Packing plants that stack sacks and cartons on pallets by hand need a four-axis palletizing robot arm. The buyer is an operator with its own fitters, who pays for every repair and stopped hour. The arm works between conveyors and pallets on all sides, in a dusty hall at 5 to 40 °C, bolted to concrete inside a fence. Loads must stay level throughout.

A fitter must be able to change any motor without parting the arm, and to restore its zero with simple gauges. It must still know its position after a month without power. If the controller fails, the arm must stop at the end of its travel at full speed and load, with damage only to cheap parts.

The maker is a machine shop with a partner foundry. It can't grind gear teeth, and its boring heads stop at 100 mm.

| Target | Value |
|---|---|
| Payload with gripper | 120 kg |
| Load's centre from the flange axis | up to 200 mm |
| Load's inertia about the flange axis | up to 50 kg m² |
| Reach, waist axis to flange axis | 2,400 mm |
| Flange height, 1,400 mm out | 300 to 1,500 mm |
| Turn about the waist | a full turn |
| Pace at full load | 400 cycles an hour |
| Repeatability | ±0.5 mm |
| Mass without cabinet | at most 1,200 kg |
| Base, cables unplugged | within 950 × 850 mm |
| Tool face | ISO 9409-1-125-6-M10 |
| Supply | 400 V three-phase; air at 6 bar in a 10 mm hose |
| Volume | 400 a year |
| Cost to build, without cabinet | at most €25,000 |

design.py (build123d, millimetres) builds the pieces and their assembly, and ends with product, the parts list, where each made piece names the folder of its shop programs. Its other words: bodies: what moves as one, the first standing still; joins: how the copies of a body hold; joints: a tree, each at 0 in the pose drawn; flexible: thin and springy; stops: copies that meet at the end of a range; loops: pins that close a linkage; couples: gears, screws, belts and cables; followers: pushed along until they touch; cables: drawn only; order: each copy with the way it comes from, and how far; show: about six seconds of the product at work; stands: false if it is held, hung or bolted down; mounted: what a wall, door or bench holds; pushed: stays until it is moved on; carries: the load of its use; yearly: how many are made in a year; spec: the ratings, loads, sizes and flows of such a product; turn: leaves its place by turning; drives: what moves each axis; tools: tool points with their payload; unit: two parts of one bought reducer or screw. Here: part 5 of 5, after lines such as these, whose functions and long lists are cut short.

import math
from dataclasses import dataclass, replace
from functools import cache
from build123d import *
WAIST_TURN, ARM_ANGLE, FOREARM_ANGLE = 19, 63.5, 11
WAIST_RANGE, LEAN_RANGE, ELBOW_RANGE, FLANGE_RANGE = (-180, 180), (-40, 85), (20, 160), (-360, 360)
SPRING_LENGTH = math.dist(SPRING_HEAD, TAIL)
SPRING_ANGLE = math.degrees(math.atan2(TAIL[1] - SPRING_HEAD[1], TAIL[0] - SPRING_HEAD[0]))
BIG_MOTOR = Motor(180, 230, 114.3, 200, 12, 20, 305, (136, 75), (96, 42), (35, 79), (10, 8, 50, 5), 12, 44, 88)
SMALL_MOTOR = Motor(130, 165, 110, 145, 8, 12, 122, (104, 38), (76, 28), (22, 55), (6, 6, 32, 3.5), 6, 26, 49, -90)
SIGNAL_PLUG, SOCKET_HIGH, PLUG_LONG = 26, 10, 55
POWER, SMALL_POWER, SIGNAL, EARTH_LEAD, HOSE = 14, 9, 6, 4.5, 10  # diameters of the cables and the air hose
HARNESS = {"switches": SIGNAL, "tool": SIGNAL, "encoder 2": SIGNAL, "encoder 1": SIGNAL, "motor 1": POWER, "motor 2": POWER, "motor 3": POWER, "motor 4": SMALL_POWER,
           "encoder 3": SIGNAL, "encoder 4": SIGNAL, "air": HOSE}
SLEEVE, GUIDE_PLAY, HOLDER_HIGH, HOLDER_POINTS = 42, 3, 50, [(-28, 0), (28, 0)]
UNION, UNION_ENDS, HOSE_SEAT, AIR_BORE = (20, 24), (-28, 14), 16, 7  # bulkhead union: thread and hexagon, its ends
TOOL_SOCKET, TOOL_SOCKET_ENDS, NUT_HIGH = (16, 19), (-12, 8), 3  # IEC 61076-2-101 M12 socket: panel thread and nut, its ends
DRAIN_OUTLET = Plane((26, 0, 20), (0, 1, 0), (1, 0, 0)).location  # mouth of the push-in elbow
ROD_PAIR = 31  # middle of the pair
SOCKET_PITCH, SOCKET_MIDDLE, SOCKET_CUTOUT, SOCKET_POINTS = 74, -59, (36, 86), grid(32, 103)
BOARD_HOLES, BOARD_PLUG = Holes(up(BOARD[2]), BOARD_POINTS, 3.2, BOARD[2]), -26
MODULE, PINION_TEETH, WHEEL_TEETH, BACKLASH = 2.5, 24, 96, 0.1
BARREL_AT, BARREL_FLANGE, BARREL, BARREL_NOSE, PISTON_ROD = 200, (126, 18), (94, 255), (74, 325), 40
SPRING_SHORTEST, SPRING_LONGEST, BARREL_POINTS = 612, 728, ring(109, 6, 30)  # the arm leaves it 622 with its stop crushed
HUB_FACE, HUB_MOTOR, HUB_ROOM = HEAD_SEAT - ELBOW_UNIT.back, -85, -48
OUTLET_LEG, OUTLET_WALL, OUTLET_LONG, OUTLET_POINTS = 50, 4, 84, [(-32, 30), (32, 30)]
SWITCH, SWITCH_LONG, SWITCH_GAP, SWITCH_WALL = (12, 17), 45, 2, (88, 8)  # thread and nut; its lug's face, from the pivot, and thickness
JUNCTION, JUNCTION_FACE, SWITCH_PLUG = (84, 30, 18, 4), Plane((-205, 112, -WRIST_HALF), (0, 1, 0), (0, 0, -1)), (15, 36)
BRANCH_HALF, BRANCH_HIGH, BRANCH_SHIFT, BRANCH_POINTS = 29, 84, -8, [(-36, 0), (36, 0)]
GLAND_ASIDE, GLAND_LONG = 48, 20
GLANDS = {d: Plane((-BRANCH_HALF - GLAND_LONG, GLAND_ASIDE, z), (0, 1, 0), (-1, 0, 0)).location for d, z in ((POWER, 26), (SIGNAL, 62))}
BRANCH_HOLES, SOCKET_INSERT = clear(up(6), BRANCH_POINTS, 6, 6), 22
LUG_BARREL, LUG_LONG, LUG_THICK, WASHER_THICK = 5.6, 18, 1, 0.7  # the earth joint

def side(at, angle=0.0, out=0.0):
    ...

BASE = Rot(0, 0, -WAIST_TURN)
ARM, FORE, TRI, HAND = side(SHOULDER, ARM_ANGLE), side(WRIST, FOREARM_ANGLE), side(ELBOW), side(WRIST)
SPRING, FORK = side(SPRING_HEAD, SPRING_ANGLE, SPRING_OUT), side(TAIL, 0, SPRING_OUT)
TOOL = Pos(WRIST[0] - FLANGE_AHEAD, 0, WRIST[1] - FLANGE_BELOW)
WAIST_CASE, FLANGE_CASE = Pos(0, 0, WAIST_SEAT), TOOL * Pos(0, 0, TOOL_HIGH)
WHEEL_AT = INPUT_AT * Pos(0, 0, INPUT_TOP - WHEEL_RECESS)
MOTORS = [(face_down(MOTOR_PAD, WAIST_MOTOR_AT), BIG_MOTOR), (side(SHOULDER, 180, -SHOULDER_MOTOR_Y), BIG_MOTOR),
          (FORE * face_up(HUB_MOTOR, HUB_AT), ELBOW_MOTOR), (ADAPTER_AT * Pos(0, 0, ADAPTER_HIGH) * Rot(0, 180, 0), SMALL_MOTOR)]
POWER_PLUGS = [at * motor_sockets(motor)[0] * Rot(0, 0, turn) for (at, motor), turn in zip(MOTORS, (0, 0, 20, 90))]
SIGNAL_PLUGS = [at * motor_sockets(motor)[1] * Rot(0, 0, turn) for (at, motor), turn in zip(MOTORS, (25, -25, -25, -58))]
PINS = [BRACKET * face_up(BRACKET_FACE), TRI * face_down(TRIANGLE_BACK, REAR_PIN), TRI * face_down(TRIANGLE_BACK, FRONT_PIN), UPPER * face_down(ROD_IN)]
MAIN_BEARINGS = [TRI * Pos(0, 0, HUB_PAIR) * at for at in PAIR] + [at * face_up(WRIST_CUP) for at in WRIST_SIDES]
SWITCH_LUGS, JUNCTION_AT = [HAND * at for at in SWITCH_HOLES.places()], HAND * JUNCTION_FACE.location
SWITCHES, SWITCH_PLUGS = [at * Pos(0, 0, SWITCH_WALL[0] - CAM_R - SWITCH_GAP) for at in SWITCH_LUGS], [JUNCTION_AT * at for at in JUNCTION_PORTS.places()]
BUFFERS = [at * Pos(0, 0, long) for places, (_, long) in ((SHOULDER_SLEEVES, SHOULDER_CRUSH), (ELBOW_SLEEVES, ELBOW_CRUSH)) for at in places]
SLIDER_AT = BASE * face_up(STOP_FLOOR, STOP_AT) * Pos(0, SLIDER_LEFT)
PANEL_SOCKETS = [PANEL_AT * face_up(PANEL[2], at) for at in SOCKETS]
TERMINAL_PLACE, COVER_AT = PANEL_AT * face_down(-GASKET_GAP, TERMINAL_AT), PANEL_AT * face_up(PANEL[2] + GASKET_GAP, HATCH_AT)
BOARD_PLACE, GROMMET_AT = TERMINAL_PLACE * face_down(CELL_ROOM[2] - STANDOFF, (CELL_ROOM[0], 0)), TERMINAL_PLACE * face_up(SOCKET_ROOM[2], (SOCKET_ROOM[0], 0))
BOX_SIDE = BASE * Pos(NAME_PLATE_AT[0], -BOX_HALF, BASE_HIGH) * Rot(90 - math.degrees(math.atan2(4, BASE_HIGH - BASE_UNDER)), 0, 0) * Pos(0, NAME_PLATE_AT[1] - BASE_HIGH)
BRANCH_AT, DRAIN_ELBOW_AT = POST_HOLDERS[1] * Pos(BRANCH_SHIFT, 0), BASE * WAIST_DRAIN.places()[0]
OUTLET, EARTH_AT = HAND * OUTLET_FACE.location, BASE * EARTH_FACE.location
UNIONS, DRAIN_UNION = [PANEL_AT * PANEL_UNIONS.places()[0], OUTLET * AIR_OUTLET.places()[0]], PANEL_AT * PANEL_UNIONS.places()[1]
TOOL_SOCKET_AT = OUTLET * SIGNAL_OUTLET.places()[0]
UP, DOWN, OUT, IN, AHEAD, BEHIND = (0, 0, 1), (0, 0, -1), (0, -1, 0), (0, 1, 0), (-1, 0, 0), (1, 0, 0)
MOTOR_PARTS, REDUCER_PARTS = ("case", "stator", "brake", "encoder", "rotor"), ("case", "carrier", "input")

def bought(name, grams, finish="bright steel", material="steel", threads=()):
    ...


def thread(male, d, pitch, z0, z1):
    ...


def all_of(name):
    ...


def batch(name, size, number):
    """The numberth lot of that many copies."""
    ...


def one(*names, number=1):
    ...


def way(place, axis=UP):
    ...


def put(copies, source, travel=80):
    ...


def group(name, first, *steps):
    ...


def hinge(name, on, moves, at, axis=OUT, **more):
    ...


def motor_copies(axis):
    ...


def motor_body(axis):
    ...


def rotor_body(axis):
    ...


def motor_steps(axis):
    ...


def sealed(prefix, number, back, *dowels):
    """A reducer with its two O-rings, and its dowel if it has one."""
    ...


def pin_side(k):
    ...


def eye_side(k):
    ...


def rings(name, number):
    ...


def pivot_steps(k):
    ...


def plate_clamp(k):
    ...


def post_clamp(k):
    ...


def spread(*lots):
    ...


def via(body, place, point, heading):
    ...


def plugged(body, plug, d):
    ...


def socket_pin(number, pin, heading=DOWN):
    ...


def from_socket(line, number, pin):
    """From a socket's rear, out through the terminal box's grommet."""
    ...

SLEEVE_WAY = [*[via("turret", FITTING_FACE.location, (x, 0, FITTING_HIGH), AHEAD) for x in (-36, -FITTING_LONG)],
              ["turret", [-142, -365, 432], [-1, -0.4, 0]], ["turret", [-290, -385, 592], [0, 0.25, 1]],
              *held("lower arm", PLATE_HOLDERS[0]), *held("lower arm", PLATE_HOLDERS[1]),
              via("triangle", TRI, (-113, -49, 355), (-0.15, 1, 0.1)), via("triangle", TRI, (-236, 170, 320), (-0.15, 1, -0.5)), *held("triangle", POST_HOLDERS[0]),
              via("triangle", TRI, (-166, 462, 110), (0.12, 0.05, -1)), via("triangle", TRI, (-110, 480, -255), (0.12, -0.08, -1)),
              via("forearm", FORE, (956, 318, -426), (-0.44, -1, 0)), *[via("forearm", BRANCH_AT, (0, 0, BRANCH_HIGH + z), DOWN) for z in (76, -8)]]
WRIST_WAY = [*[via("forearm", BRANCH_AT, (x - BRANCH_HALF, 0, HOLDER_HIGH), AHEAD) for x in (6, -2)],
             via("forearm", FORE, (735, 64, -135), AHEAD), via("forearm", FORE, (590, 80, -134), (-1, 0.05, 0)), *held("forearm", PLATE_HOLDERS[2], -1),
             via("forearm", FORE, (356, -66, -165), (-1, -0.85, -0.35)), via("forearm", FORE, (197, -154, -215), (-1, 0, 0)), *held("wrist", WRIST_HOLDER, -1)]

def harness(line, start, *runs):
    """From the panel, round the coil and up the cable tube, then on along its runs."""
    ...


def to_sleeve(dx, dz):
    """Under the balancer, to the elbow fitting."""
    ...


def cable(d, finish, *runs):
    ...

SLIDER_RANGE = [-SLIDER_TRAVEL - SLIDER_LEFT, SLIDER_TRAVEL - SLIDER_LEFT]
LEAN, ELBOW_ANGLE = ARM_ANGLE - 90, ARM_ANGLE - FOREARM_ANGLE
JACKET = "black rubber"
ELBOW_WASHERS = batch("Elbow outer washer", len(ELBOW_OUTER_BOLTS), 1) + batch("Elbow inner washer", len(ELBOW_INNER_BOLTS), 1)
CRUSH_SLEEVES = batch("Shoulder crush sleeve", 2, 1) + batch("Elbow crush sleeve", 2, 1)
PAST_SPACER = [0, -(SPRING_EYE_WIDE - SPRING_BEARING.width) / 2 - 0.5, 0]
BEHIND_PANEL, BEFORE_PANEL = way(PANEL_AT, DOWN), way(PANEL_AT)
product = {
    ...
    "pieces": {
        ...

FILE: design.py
        "Flange power plug": bought("keyed angle plug M23, 6 poles, 28 A, 630 V", 120, "black plastic", "zinc", thread(True, SMALL_MOTOR.plug - 8, 1, 0, 2 - SOCKET_HIGH)),
        "Encoder plug": bought("keyed angle plug M23, 12 poles, 7 A, 160 V", 110, "black plastic", "zinc", thread(True, SIGNAL_PLUG - 8, 1, 0, 2 - SOCKET_HIGH)),

        "Cable grip": bought("split multi-cable grommet with strain relief, for a 74 mm hole, eleven lines", 110, "black rubber", "rubber"),
        "Box grommet": bought("split multi-cable grommet with strain relief and inner lip, for a 74 mm hole in an 8 mm wall, eleven lines, IP65", 125, "black rubber", "rubber"),
        "Harness clamp": bought("half shell of a block clamp, bore 56, 84 x 30 x 41", 60, "black plastic", "PA6"),
        "Harness insert": bought("slit multi-cable clamp insert, NBR, 60 Shore A, for a 56 mm bore, eleven lines", 85, "black rubber", "rubber"),
        "Sleeve branch": bought("two-part 90 degree distributor for 42 mm dress pack, with a swivel grip and two cable glands", 210, "black plastic", "PA6"),
        "Sleeve holder": bought("two-part conduit clamp for 42 mm dress pack", 110, "black plastic", "PA6"),
        "Sleeve guide": bought("two-part sliding conduit holder for 42 mm dress pack", 100, "black plastic", "PA6"),
        "Earth lug": bought("crimp ring terminal M6, bare, 4-6 mm2", 1.9, "tin", "copper, tinned"),
        "Toothed washer": bought("toothed lock washer DIN 6798 A, M6", 0.4, "zinc steel"),
        "Air union": bought("push-in pneumatic bulkhead fitting M20x1.5, 10 mm tube at both ends, 10 bar", 60, "nickel", "brass", thread(True, UNION[0], 1.5, UNION_ENDS[0] + 6, 0)),
        "Union nut": bought("hex lock nut M20x1.5, 24 across flats, 3 high", 5.3, "nickel", "brass", thread(False, UNION[0], 1.5, 0, NUT_HIGH)),
        "Tool socket": bought("M12 rear-mounting flange socket with moulded-on lead, A-coded, 12 poles, 30 V, 1.5 A", 21.6, "nickel", "brass", thread(True, TOOL_SOCKET[0], 1.5, -OUTLET_WALL, TOOL_SOCKET_ENDS[1])),
        "Tool socket nut": bought("hex lock nut M16x1.5, 19 across flats, 3 high", 2.8, "nickel", "brass", thread(False, TOOL_SOCKET[0], 1.5, 0, NUT_HIGH)),
        "Sleeve elbow": bought("two-part flanged 90 degree conduit fitting for 42 mm dress pack", 330, "black plastic", "PA6"),
    },
    "bodies": {
        "base": ["Base-1"],
        "waist stop": one("Stop slider", "Stop pin"),
        "turret": spread(one("Turret", "Zero pin", "Waist reducer case", "Waist O-ring", "Carrier O-ring", "Tube seal", "Shoulder reducer carrier", "Rod bracket", "Balancer bracket", "Sleeve elbow", "Grease nipple"),
                         one("Grip plate", "Cable grip"), all_of("Grip plate screw"),
                         [all_of(name) for name in ("Waist case screw", "Shoulder carrier screw", "Bracket screw", "Tail screw", "Sleeve elbow screw")],
                         motor_body(1), motor_body(2), pin_side(1), one("Balancer pin", "Balancer spacer", "Balancer bearing inner ring", number=2), batch("Balancer pin screw", 6, 2)),
        "centre gear": one("Centre gear", "Waist reducer input") + all_of("Centre gear screw"),
        "lower arm": spread("Carrier O-ring-2", one("Lower arm", "Shoulder reducer case", "Shoulder O-ring", "Elbow reducer carrier", "Trunnion", "Hub retainer", "Hub cone spacer"), batch("Stop buffer", 4, 1),
                            one("Balancer pin", "Balancer spacer", "Balancer bearing inner ring", "Elbow dowel"), ELBOW_WASHERS, CRUSH_SLEEVES, all_of("Crush sleeve screw"),
                            [all_of(name) for name in ("Shoulder case screw", "Elbow outer screw", "Elbow inner screw", "Trunnion screw")], batch("Balancer pin screw", 6, 1),
                            batch("Main bearing inner ring", 2, 1), "Retainer screw-5", one("Grease nipple", "Drain plug", number=2), plate_clamp(1), plate_clamp(2)),
        "forearm": spread(one("Forearm", "Elbow reducer case", "Elbow O-ring", "Forearm bumper"), all_of("Elbow case screw"), motor_body(3), batch("Wrist seal", 2, 1), batch("Wrist buffer", 2, 1),
                          batch("Main bearing outer ring", 2, 2), one("Grease nipple", "Drain plug", number=3), plate_clamp(3), post_clamp(2)),
        "triangle": spread(one("Triangle", "Hub seal", "Hub cup spacer", "Hub cap"), all_of("Hub cap screw"), batch("Main bearing outer ring", 2, 1), pin_side(2), pin_side(3), post_clamp(1)),
        "rear rod": spread("Rear rod-1", eye_side(1), eye_side(2)),
        "upper rod": spread("Upper rod-1", eye_side(3), pin_side(4)),
        "wrist": spread(one("Wrist housing", "Wrist adapter", "Flange reducer case", "Flange O-ring", "Zero block"), eye_side(4), motor_body(4), "Grease nipple-4", "Sleeve holder-2",
                        one("Outlet bracket", "Tool socket", "Tool socket nut"), one("Air union", "Union nut", number=2), all_of("Outlet screw"),
                        [all_of(name) for name in ("Wrist cap screw", "Zero block screw", "Flange case screw", "Adapter screw", "Wrist holder screw")],
                        batch("Wrist cap", 2, 1), batch("Main bearing inner ring", 2, 2), one("Overtravel switch", "Limit switch"), batch("Switch nut", 4, 1), batch("Switch plug", 2, 1), all_of("Junction screw"),
                        one("Wrist shaft", "Wrist sleeve", "Wrist spacer", "Switch junction"), "Hub retainer-2", "Retainer screw-6"),
        "flange": spread(one("Tool flange", "Flange reducer carrier", "Flange dowel"), all_of("Tool flange screw"), "Drain plug-4", "Pilot O-ring-1"),
        "balancer barrel": one("Balancer eye", "Balancer bearing outer ring", "Balancer circlip", "Balancer barrel") + all_of("Barrel screw"),
        "balancer rod": ["Balancer rod-1", "Balancer bearing outer ring-2", "Balancer circlip-2"],
        **{f"rotor {axis}": rotor_body(axis) for axis in (1, 2, 3, 4)},
    },
    "joins": [
        ["Name plate-1", "Base-1", "glue"], ["Wrist buffer-1", "Forearm-1", "glue"], ["Wrist buffer-2", "Forearm-1", "glue"],
        ["Waist buffer-1", "Base-1", "glue"], ["Waist buffer-2", "Base-1", "glue"], ["Forearm bumper-1", "Forearm-1", "glue"],
        ["Harness insert-1", "Harness clamp-2", "clamp"],
        # Lip seals are drawn as fitted, without the oversize they are sold with
        *[[a, b, "press"] for a, b in [
            ("Stop pin-1", "Stop slider-1"), ("Cable grip-1", "Grip plate-1"), ("Zero pin-1", "Turret-1"), *zip(batch("Stop buffer", 4, 1), CRUSH_SLEEVES),
            ("Base zero pin-1", "Base-1"), ("Box grommet-1", "Terminal box-1"), ("Elbow dowel-1", "Elbow reducer carrier-1"), ("Flange dowel-1", "Flange reducer carrier-1"),
            ("Tube seal-1", "Turret-1"), ("Balancer bearing outer ring-1", "Balancer eye-1"), ("Balancer bearing outer ring-2", "Balancer rod-1"), ("Hub seal-1", "Triangle-1"),
            *[(copy, "Forearm-1") for copy in batch("Wrist seal", 2, 1) + batch("Main bearing outer ring", 2, 2)],
            *zip(batch("Rod seal", 4, 1), one("Rear rod", "Rear rod", "Upper rod", "Wrist housing")),
            *[(cone, "Trunnion-1") for cone in batch("Main bearing inner ring", 2, 1)],
            *[(cone, f"Rod pin-{k}") for k in (1, 2, 3, 4) for cone in batch("Rod bearing inner ring", 2, k)]]],
    ],
    "joints": [
        hinge("waist", "base", "turret", WAIST_CASE * Pos(0, 0, 60), UP, range=[end - WAIST_TURN for end in WAIST_RANGE]),
        hinge("shoulder", "turret", "lower arm", ARM, range=[end - LEAN for end in LEAN_RANGE], after={"elbow": 12}),
        hinge("elbow", "lower arm", "forearm", TRI * Pos(0, 0, HUB_FACE), IN, range=[end - ELBOW_ANGLE for end in ELBOW_RANGE], after={"shoulder": 50 - LEAN}),
        hinge("triangle pivot", "lower arm", "triangle", MAIN_BEARINGS[0]),
        hinge("rear rod pivot", "turret", "rear rod", PINS[0] * Pos(0, 0, ROD_PAIR)),
        hinge("upper rod pivot", "triangle", "upper rod", PINS[2] * Pos(0, 0, ROD_PAIR)),
        hinge("wrist pivot", "forearm", "wrist", HAND),
        hinge("flange", "wrist", "flange", FLANGE_CASE * Pos(0, 0, 30), UP, range=FLANGE_RANGE),
        hinge("balancer pivot", "lower arm", "balancer barrel", SPRING),
        {"name": "balancer stroke", "type": "slide", "on": "balancer barrel", "moves": "balancer rod", "at": list((SPRING * Pos(BARREL_AT + BARREL[1], 0)).position),
         "axis": way(SPRING, BEHIND), "range": [SPRING_SHORTEST - SPRING_LENGTH, SPRING_LONGEST - SPRING_LENGTH]},
        {"name": "stop slide", "type": "slide", "on": "base", "moves": "waist stop", "at": list(SLIDER_AT.position), "axis": way(BASE, IN), "range": SLIDER_RANGE},
        hinge("centre gear", "turret", "centre gear", WHEEL_AT, UP),
        *[hinge(f"rotor {k + 1}", on, f"rotor {k + 1}", MOTORS[k][0] * Pos(0, 0, -15), axis) for k, (on, axis) in enumerate((("turret", UP), ("turret", OUT), ("forearm", IN), ("wrist", UP)))],
    ],
    "loops": [{"between": ["rear rod", "triangle"], "at": list((PINS[1] * Pos(0, 0, ROD_PAIR)).position), "axis": OUT},
              {"between": ["upper rod", "wrist"], "at": list((PINS[3] * Pos(0, 0, ROD_PAIR)).position), "axis": OUT},
              {"between": ["balancer rod", "turret"], "at": list(FORK.position), "axis": OUT}],
    # The turret's tab carries the stop pin along near either end, so the waist has a full turn before the hard stop.
    "followers": [{"joint": "stop slide", "between": ["Stop pin-1", "Turret-1"], "pushed": True}],
    "stops": [{"joint": "stop slide", "at": end, "between": ["Stop slider-1", buffer]} for end, buffer in zip(SLIDER_RANGE, batch("Waist buffer", 2, 1))],
    "couples": [{"follows": "centre gear", "drive": "waist", "ratio": -35.6, "between": one("Waist reducer input", "Waist reducer carrier"), "unit": True},
                {"follows": "rotor 1", "drive": "centre gear", "ratio": -WHEEL_TEETH / PINION_TEETH, "between": one("Waist pinion", "Centre gear")},
                {"follows": "rotor 2", "drive": "shoulder", "ratio": -170, "between": one("Shoulder reducer input", "Shoulder reducer case"), "unit": True},
                {"follows": "rotor 3", "drive": "elbow", "ratio": -162, "between": one("Elbow reducer input", "Elbow reducer carrier"), "unit": True},
                {"follows": "rotor 4", "drive": "flange", "ratio": 57, "between": one("Flange reducer input", "Flange reducer carrier"), "unit": True}],
    # Rated: motor torque x ratio x 0.8, or the reducer's rating if that is lower; speeds at 3,000 rpm or less.
    "drives": [{"joint": joint, "by": [motor_copies(k + 1)[1], motor_copies(k + 1)[-1]], "rated": rated, "peak": peak, "speed": speed, "brake": True}
               for k, (joint, rated, peak, speed) in enumerate((("waist", 3130, 7840, 120), ("shoulder", 4760, 11900, 100), ("elbow", 3620, 9070, 110), ("flange", 410, 1030, 280)))],
    "tools": [{"on": "Tool flange-1", "at": list(TOOL.position), "payload_kg": 120}],
    # Supply, all from the controller cabinet, whose two-channel stop circuit cuts the drives and drops the brakes:
    #   400 V three-phase from drives 1 and 2, 17 A rated and 42 A peak each: Power socket-1, 4 x 4 mm2 + brake pair, to the waist and shoulder motors
    #   400 V three-phase from drive 3 (14 A, 35 A peak; 4 x 4 mm2) and drive 4 (6 A, 17 A peak; 4 x 1 mm2): Power socket-2, then through the sleeve
    #   24 V, 1.3 A for each brake, from the drives' brake outputs, on the pair in each motor cable; earth on each cable's fourth core
    #   5 V, 0.15 A and serial data for each encoder, from its drive: Signal socket-1, one screened cable each
    #   3.6 V, 0.4 mA encoder backup from the battery board's ER17335 cell, through a resistor and a diode each, spliced into the four encoder cables at Signal socket-1
    #   24 V, 1.5 A and ten signals for the gripper, from the cabinet's fused I/O: Signal socket-1 to Tool socket-1
    #   24 V, 60 mA and two outputs of Overtravel switch-1 to the cabinet's speed monitor, two contacts of Limit switch-1 to its stop circuit: the last eight poles of Signal socket-1, to Switch junction-1
    #   air at 6 bar for the gripper, whose own valves switch it: Air union-1 to Air union-2
    #   earth: 6 mm2 from both power sockets to the base; turret, forearm and wrist through their motors' frames
    # The sleeve is gripped at the turret, the triangle, the forearm's distributor and the wrist, and slides in its three guides. With bends of three diameters
    # over the whole range, the three lengths need 1,190, 1,080 and 1,010; they have 1,240, 1,240 and 1,070, besides the straight run on the lower arm.
    "cables": [
        *[cable(SLEEVE, "#aab4c3 paint", run) for run in (SLEEVE_WAY, WRIST_WAY)],
        harness("motor 1", (0, (0, -20)), [["turret", [-42, 50, 470], [-0.5, 0.8, 0.6]]], plugged("turret", POWER_PLUGS[0], BIG_MOTOR.plug)),
        harness("encoder 1", (2, (-6, -34)), [["turret", [-20, 35, 600], [-0.2, 0.2, 1]]], plugged("turret", SIGNAL_PLUGS[0], SIGNAL_PLUG)),
        harness("motor 2", (0, (0, 10)), [["turret", [-40, 10, 590], UP], ["turret", [-66, 105, 650], [-0.4, 1, 0]]], plugged("turret", POWER_PLUGS[1], BIG_MOTOR.plug)),
        harness("encoder 2", (2, (8, -24)), [["turret", [-10, 15, 620], [-0.2, 0, 1]], ["turret", [-68, 105, 690], [-0.4, 1, 0]]], plugged("turret", SIGNAL_PLUGS[1], SIGNAL_PLUG)),
        harness("motor 3", (1, (0, -8)), to_sleeve(-9, 0)),
        harness("motor 4", (1, (0, 22)), to_sleeve(1, -9)),
        harness("encoder 3", (2, (-6, 34)), to_sleeve(10, -6)),
        harness("encoder 4", (2, (8, 24)), to_sleeve(13, 1)),
        harness("tool", (2, (-8, 8)), to_sleeve(9, 9)),
        harness("switches", (2, (6, 8)), to_sleeve(0, 12)),
        harness("air", via("base", UNIONS[0], (0, 0, UNION_ENDS[0]), DOWN), to_sleeve(3, 2)),
        *[cable(HARNESS[line], JACKET, [via("forearm", BRANCH_AT, (11 - inward, y, BRANCH_HIGH - 8), DOWN), via("forearm", BRANCH_AT, (6 - BRANCH_HALF, y, HOLDER_HIGH - 8 + inward), AHEAD)])
          for line, y, inward in (("tool", -13, 0), ("air", -4.5, 0), ("motor 4", 5.5, 0), ("encoder 4", 13.5, 0), ("switches", 0, 9))],
        cable(POWER, JACKET, [via("forearm", BRANCH_AT * GLANDS[POWER], (0, 0, z), UP) for z in (-GLAND_LONG - 6, 0)], plugged("forearm", POWER_PLUGS[2], BIG_MOTOR.plug)),
        cable(SIGNAL, JACKET, [via("forearm", BRANCH_AT * GLANDS[SIGNAL], (0, 0, z), UP) for z in (-GLAND_LONG - 6, 0)], [via("forearm", FORE, (862, 56, -215), (-0.1, -0.15, -1))],
              plugged("forearm", SIGNAL_PLUGS[2], SIGNAL_PLUG)),
        cable(SMALL_POWER, JACKET, [via("wrist", HAND, (-140, -32, -169), AHEAD), via("wrist", HAND, (-178, 2, -162), (0, 1, 0.5)), via("wrist", HAND, (-145, 26, -112), (0.9, 0, 1))],
              plugged("wrist", POWER_PLUGS[3], SMALL_MOTOR.plug)),
        cable(SIGNAL, JACKET, [via("wrist", HAND, (-140, -20, -164), AHEAD), via("wrist", HAND, (-166, 6, -156), (0, 1, 0.3)), via("wrist", HAND, (-138, 48, -100), (0.4, 0.5, 1))],
              plugged("wrist", SIGNAL_PLUGS[3], SIGNAL_PLUG)),
        cable(SIGNAL, JACKET, [via("wrist", HAND, (-140, -23, -153), AHEAD), via("wrist", TOOL_SOCKET_AT, (0, 0, TOOL_SOCKET_ENDS[0]), UP)]),
        cable(HOSE, JACKET, [via("wrist", HAND, (-140, -35, -154), AHEAD), via("wrist", UNIONS[1], (0, 0, UNION_ENDS[0]), UP)]),
        cable(SIGNAL, JACKET, [via("wrist", HAND, (-140, -14, -158), AHEAD), via("wrist", HAND, (-196, 22, -138), (-0.5, 1, 0.6)), via("wrist", JUNCTION_AT, (-JUNCTION[0] / 2, 0, JUNCTION[2] / 2), BEHIND)]),
        *[cable(4, JACKET, [via("wrist", plug, (0, 0, SWITCH_PLUG[1]), UP), via("wrist", plug, (-26, 20 - aside, 66), (-1, 0.5, 0)), via("wrist", HAND, (-166 - aside, 8, -104), (0.4, -0.3, 1)),
                            via("wrist", HAND, (-128 - aside, -20, -52), UP), via("wrist", switch, (-16, 0, -SWITCH_LONG - 16), BEHIND), via("wrist", switch, (0, 0, -SWITCH_LONG), UP)])
          for plug, switch, aside in zip(SWITCH_PLUGS, SWITCHES, (6, 0))],
        cable(4, JACKET, [via("base", BOARD_PLACE, (BOARD_PLUG, 0, 10), UP), via("base", TERMINAL_PLACE, (60, 0, 16), AHEAD), via("base", TERMINAL_PLACE, (47, 0, 30), UP),
                          via("base", TERMINAL_PLACE, (33, 10, 45), (-0.7, 0.7, 0)), socket_pin(2, (-12, -20), UP)]),
        cable(HOSE, JACKET, [via("base", DRAIN_ELBOW_AT * DRAIN_OUTLET, (0, 0, 0), UP), via("base", BASE, (190, 105, 125), (1, 0.35, -0.2)), via("base", DRAIN_UNION, (0, 0, UNION_ENDS[0]), UP)]),
        cable(EARTH_LEAD, "green plastic", from_socket("earth", 1, (6, -36)), [via("base", EARTH_AT, (LUG_LONG + 24, 8, 12), (-1, -0.6, -0.5)),
                                                                           via("base", EARTH_AT, (LUG_LONG, 0, LUG_BARREL / 2 + 0.1), AHEAD)]),
        cable(EARTH_LEAD, "green plastic", [socket_pin(1, (-6, -36)), via("base", PANEL_SOCKETS[0], (SOCKET_PITCH / 2 - 3, -36, -2 * SOCKET_INSERT), AHEAD), socket_pin(0, (0, -36), UP)]),
    ],
    "order": [
        {"put": ["Base-1"]}, put("Name plate-1", way(BOX_SIDE), 20), group("cable tube", "Cable tube-1", put("Tube O-ring-1", DOWN, 30)), put("@cable tube", UP, 140),
        put(all_of("Tube screw"), UP, 40), put("Base zero pin-1", UP, 30), put(["Drain elbow-1", "Earth lug-1", "Harness clamp-1"], DOWN, 30), put("Toothed washer-1", DOWN, 20),
        put(["Earth screw-1", "Harness insert-1"], DOWN, 40), put("Harness clamp-2", DOWN, 40), put(all_of("Deck holder screw"), DOWN, 100),
        put(batch("Waist buffer", 2, 1), UP, 40), group("waist stop", "Stop slider-1", put("Stop pin-1", UP)), put("@waist stop", UP, 40), put(batch("Slider screw", 2, 1), UP, 90),
        group("turret", one(*[f"Waist reducer {part}" for part in REDUCER_PARTS]), put("Centre gear-1", UP, 30), put(all_of("Centre gear screw"), UP, 40),
              put("Waist O-ring-1", UP), put("Deck O-ring-1", DOWN), put("Turret-1", UP, 100), put(all_of("Waist case screw"), DOWN), put("Zero pin-1", DOWN, 30)),
        put("@turret", UP, 230), put(all_of("Waist carrier screw"), DOWN, 70), put("Tube seal-1", UP, 30), put("Grease nipple-1", UP, 30),
        put("Grip plate-1", UP, 20), put(all_of("Grip plate screw"), UP, 30), put("Cable grip-1", UP, 20), *motor_steps(1),
        sealed("Shoulder", 1, OUT), group("lower arm", "Lower arm-1",
              *[put(copy, way(at), 50) for k, (sleeve, at) in enumerate(zip(CRUSH_SLEEVES, BUFFERS), 1) for copy in (sleeve, *one("Crush sleeve screw", "Stop buffer", number=k))],
              put("@Shoulder reducer", IN), put(all_of("Shoulder case screw"), IN),
              put("Balancer spacer-1", OUT, 110), put(one("Grease nipple", "Drain plug", number=2), OUT, 30)),
        put("@lower arm", OUT, 400), put(all_of("Shoulder carrier screw"), IN, 100), *motor_steps(2),
        group("balancer", "Balancer eye-1", put(rings("Balancer", 1), OUT), put(one("Balancer barrel", "Balancer rod"), way(SPRING, BEHIND), 30),
              put(all_of("Barrel screw"), way(SPRING, BEHIND), 40), put(rings("Balancer", 2), OUT), put(batch("Balancer circlip", 2, 1), OUT, 20)),
        {"put": ["@balancer"], "turn": {"at": list(SPRING.position), "axis": OUT, "angle": 13}, "path": [PAST_SPACER, way(side((0, 0), SPRING_ANGLE + 13), (220, 0, 0))]},
        put("Balancer pin-1", OUT, 140), put(batch("Balancer pin screw", 6, 1), OUT, 30),
        group("balancer bracket", "Balancer bracket-1", put("Balancer spacer-2", IN, 110)), {"put": ["@balancer bracket"], "path": [PAST_SPACER, [110, 0, 0]]}, put(all_of("Tail screw"), BEHIND),
        put("Balancer pin-2", IN, 140), put(batch("Balancer pin screw", 6, 2), IN, 30),
        sealed("Elbow", 2, IN, "Elbow dowel-1"), group("forearm", "Forearm-1", put("@Elbow reducer", OUT, 110), put(all_of("Elbow case screw"), OUT), put(one("Grease nipple", "Drain plug", number=3), IN, 30),
              put("Forearm bumper-1", OUT, 20), put(batch("Wrist buffer", 2, 1), IN, 20),
              put(rings("Main", 4), IN, 40), put("Wrist seal-2", IN, 20), put("Wrist spacer-1", OUT, 120), put(rings("Main", 3), OUT, 40), put("Wrist seal-1", OUT, 20)),
        put("@forearm", IN, 60), put(ELBOW_WASHERS, OUT, 120), put(all_of("Elbow outer screw") + all_of("Elbow inner screw"), OUT, 120), *motor_steps(3),
        group("Flange reducer", one("Flange reducer case", "Flange reducer carrier"), put("Flange dowel-1", DOWN, 20), put("Flange O-ring-1", UP)),
        group("flange drive", "Wrist adapter-1", put("Zero block-1", AHEAD, 20), put(all_of("Zero block screw"), AHEAD, 30), put("Grease nipple-4", IN, 20),
              put("@Flange reducer", DOWN, 40), put(all_of("Flange case screw"), DOWN)),
        group("wrist", "Wrist housing-1", *pivot_steps(4), put(one("Overtravel switch", "Limit switch"), way(SWITCHES[0]), 40), put(batch("Switch nut", 2, 1), way(SWITCHES[0]), 30),
              put(batch("Switch nut", 2, 2), way(SWITCHES[0], DOWN), 20), put("Switch junction-1", IN, 20), put(all_of("Junction screw"), IN, 30), put(batch("Switch plug", 2, 1), IN, 20)),
        put("@wrist", AHEAD, 160), put("Wrist shaft-1", OUT, 230), *[put(copy, IN, 60) for copy in ("Wrist sleeve-1", "Hub retainer-2", "Retainer screw-6")],
        *[step for k, source in ((1, OUT), (2, IN)) for step in (put(f"Wrist cap-{k}", source, 20), put(batch("Wrist cap screw", 6, k), source, 30))],
        put("@flange drive", DOWN, 30), put(all_of("Adapter screw"), DOWN, 100), group("tool flange", "Tool flange-1", put("Pilot O-ring-1", UP, 20)),
        put("@tool flange", DOWN, 20), put(all_of("Tool flange screw") + ["Drain plug-4"], DOWN), *motor_steps(4),
        put("Trunnion-1", OUT, 110), put(all_of("Trunnion screw"), OUT), put("Rod bracket-1", UP, 30), put(all_of("Bracket screw"), UP, 60),
        group("rear rod", "Rear rod-1", *pivot_steps(1), *pivot_steps(2)), put("@rear rod", OUT, 60), put(batch("Rod pin screw", 6, 1), IN, 45),
        group("upper rod", "Upper rod-1", *pivot_steps(3)), put("@upper rod", OUT, 60), put(batch("Rod pin screw", 6, 4), OUT, 45),
        group("triangle", "Triangle-1", put("Hub seal-1", IN, 20)), put("@triangle", OUT), put(batch("Rod pin screw", 6, 2) + batch("Rod pin screw", 6, 3), OUT, 45),
        *[put(lot, OUT) for lot in (rings("Main", 1), one("Hub cone spacer", "Hub cup spacer"), rings("Main", 2), "Hub retainer-1", "Retainer screw-5", "Hub cap-1", all_of("Hub cap screw"),
                                    "Sleeve elbow-1", all_of("Sleeve elbow screw"), *plate_clamp(1), *plate_clamp(2), *post_clamp(1))],
        *[put(lot, IN, 30) for lot in (*post_clamp(2), *plate_clamp(3), "Sleeve holder-2", all_of("Wrist holder screw"), "Outlet bracket-1", all_of("Outlet screw"))],
        put("Air union-2", AHEAD, 40), put(["Union nut-2", "Tool socket-1"], BEHIND, 30), put("Tool socket nut-1", AHEAD, 20),
        group("terminal box", "Terminal box-1", put(batch("Standoff", 4, 1), BEFORE_PANEL), put(all_of("Standoff screw") + ["Box grommet-1"], BEHIND_PANEL, 30),
              put("Battery board-1", BEFORE_PANEL), put(all_of("Board screw"), BEFORE_PANEL)),
        group("panel", "Connector panel-1", put(batch("Power socket", 2, 1) + ["Signal socket-1"], BEFORE_PANEL, 40), put(all_of("Socket screw"), BEFORE_PANEL, 40),
              put(one("Air union", "Drain union"), BEFORE_PANEL, 40), put(["Union nut-1", "Union nut-3", "Box gasket-1"], BEHIND_PANEL, 30), put("@terminal box", BEHIND_PANEL, 40),
              *[put(lot, BEFORE_PANEL, 40) for lot in (all_of("Box screw"), "Drain plug-1", "Cover gasket-1", "Battery cover-1", all_of("Cover screw"))]),
        put("@panel", BEFORE_PANEL), put(all_of("Panel screw"), BEFORE_PANEL),
    ],
    "show": [{"move": {"shoulder": 52, "elbow": 22}, "seconds": 1.1}, {"move": {"shoulder": 28, "elbow": 28}, "seconds": 0.7},
             {"move": {"waist": 100, "shoulder": 45, "elbow": 48, "flange": 360}, "seconds": 2}, {"move": {"shoulder": 76, "elbow": 52}, "seconds": 0.8},
             {"move": {"shoulder": 40, "elbow": 40}, "seconds": 0.7}, {"move": {"waist": 0, "shoulder": 0, "elbow": 0, "flange": 0}, "seconds": 2}],
    "carries": [{"on": ["Tool flange-1"], "newtons": 1180}],
    "stands": False,  # bolted to the floor, inside a fence
    "mounted": ["Base-1"],
    "spec": {"grams": 1050000, "volts": 400, "mates": [["Tool flange-1", "PCD 125"]],
             "flows": [{"of": "air", "bar": 6, "in": list((UNIONS[0] * Pos(0, 0, 8)).position), "out": list((UNIONS[1] * Pos(0, 0, 8)).position), "bore": 6}]},
}
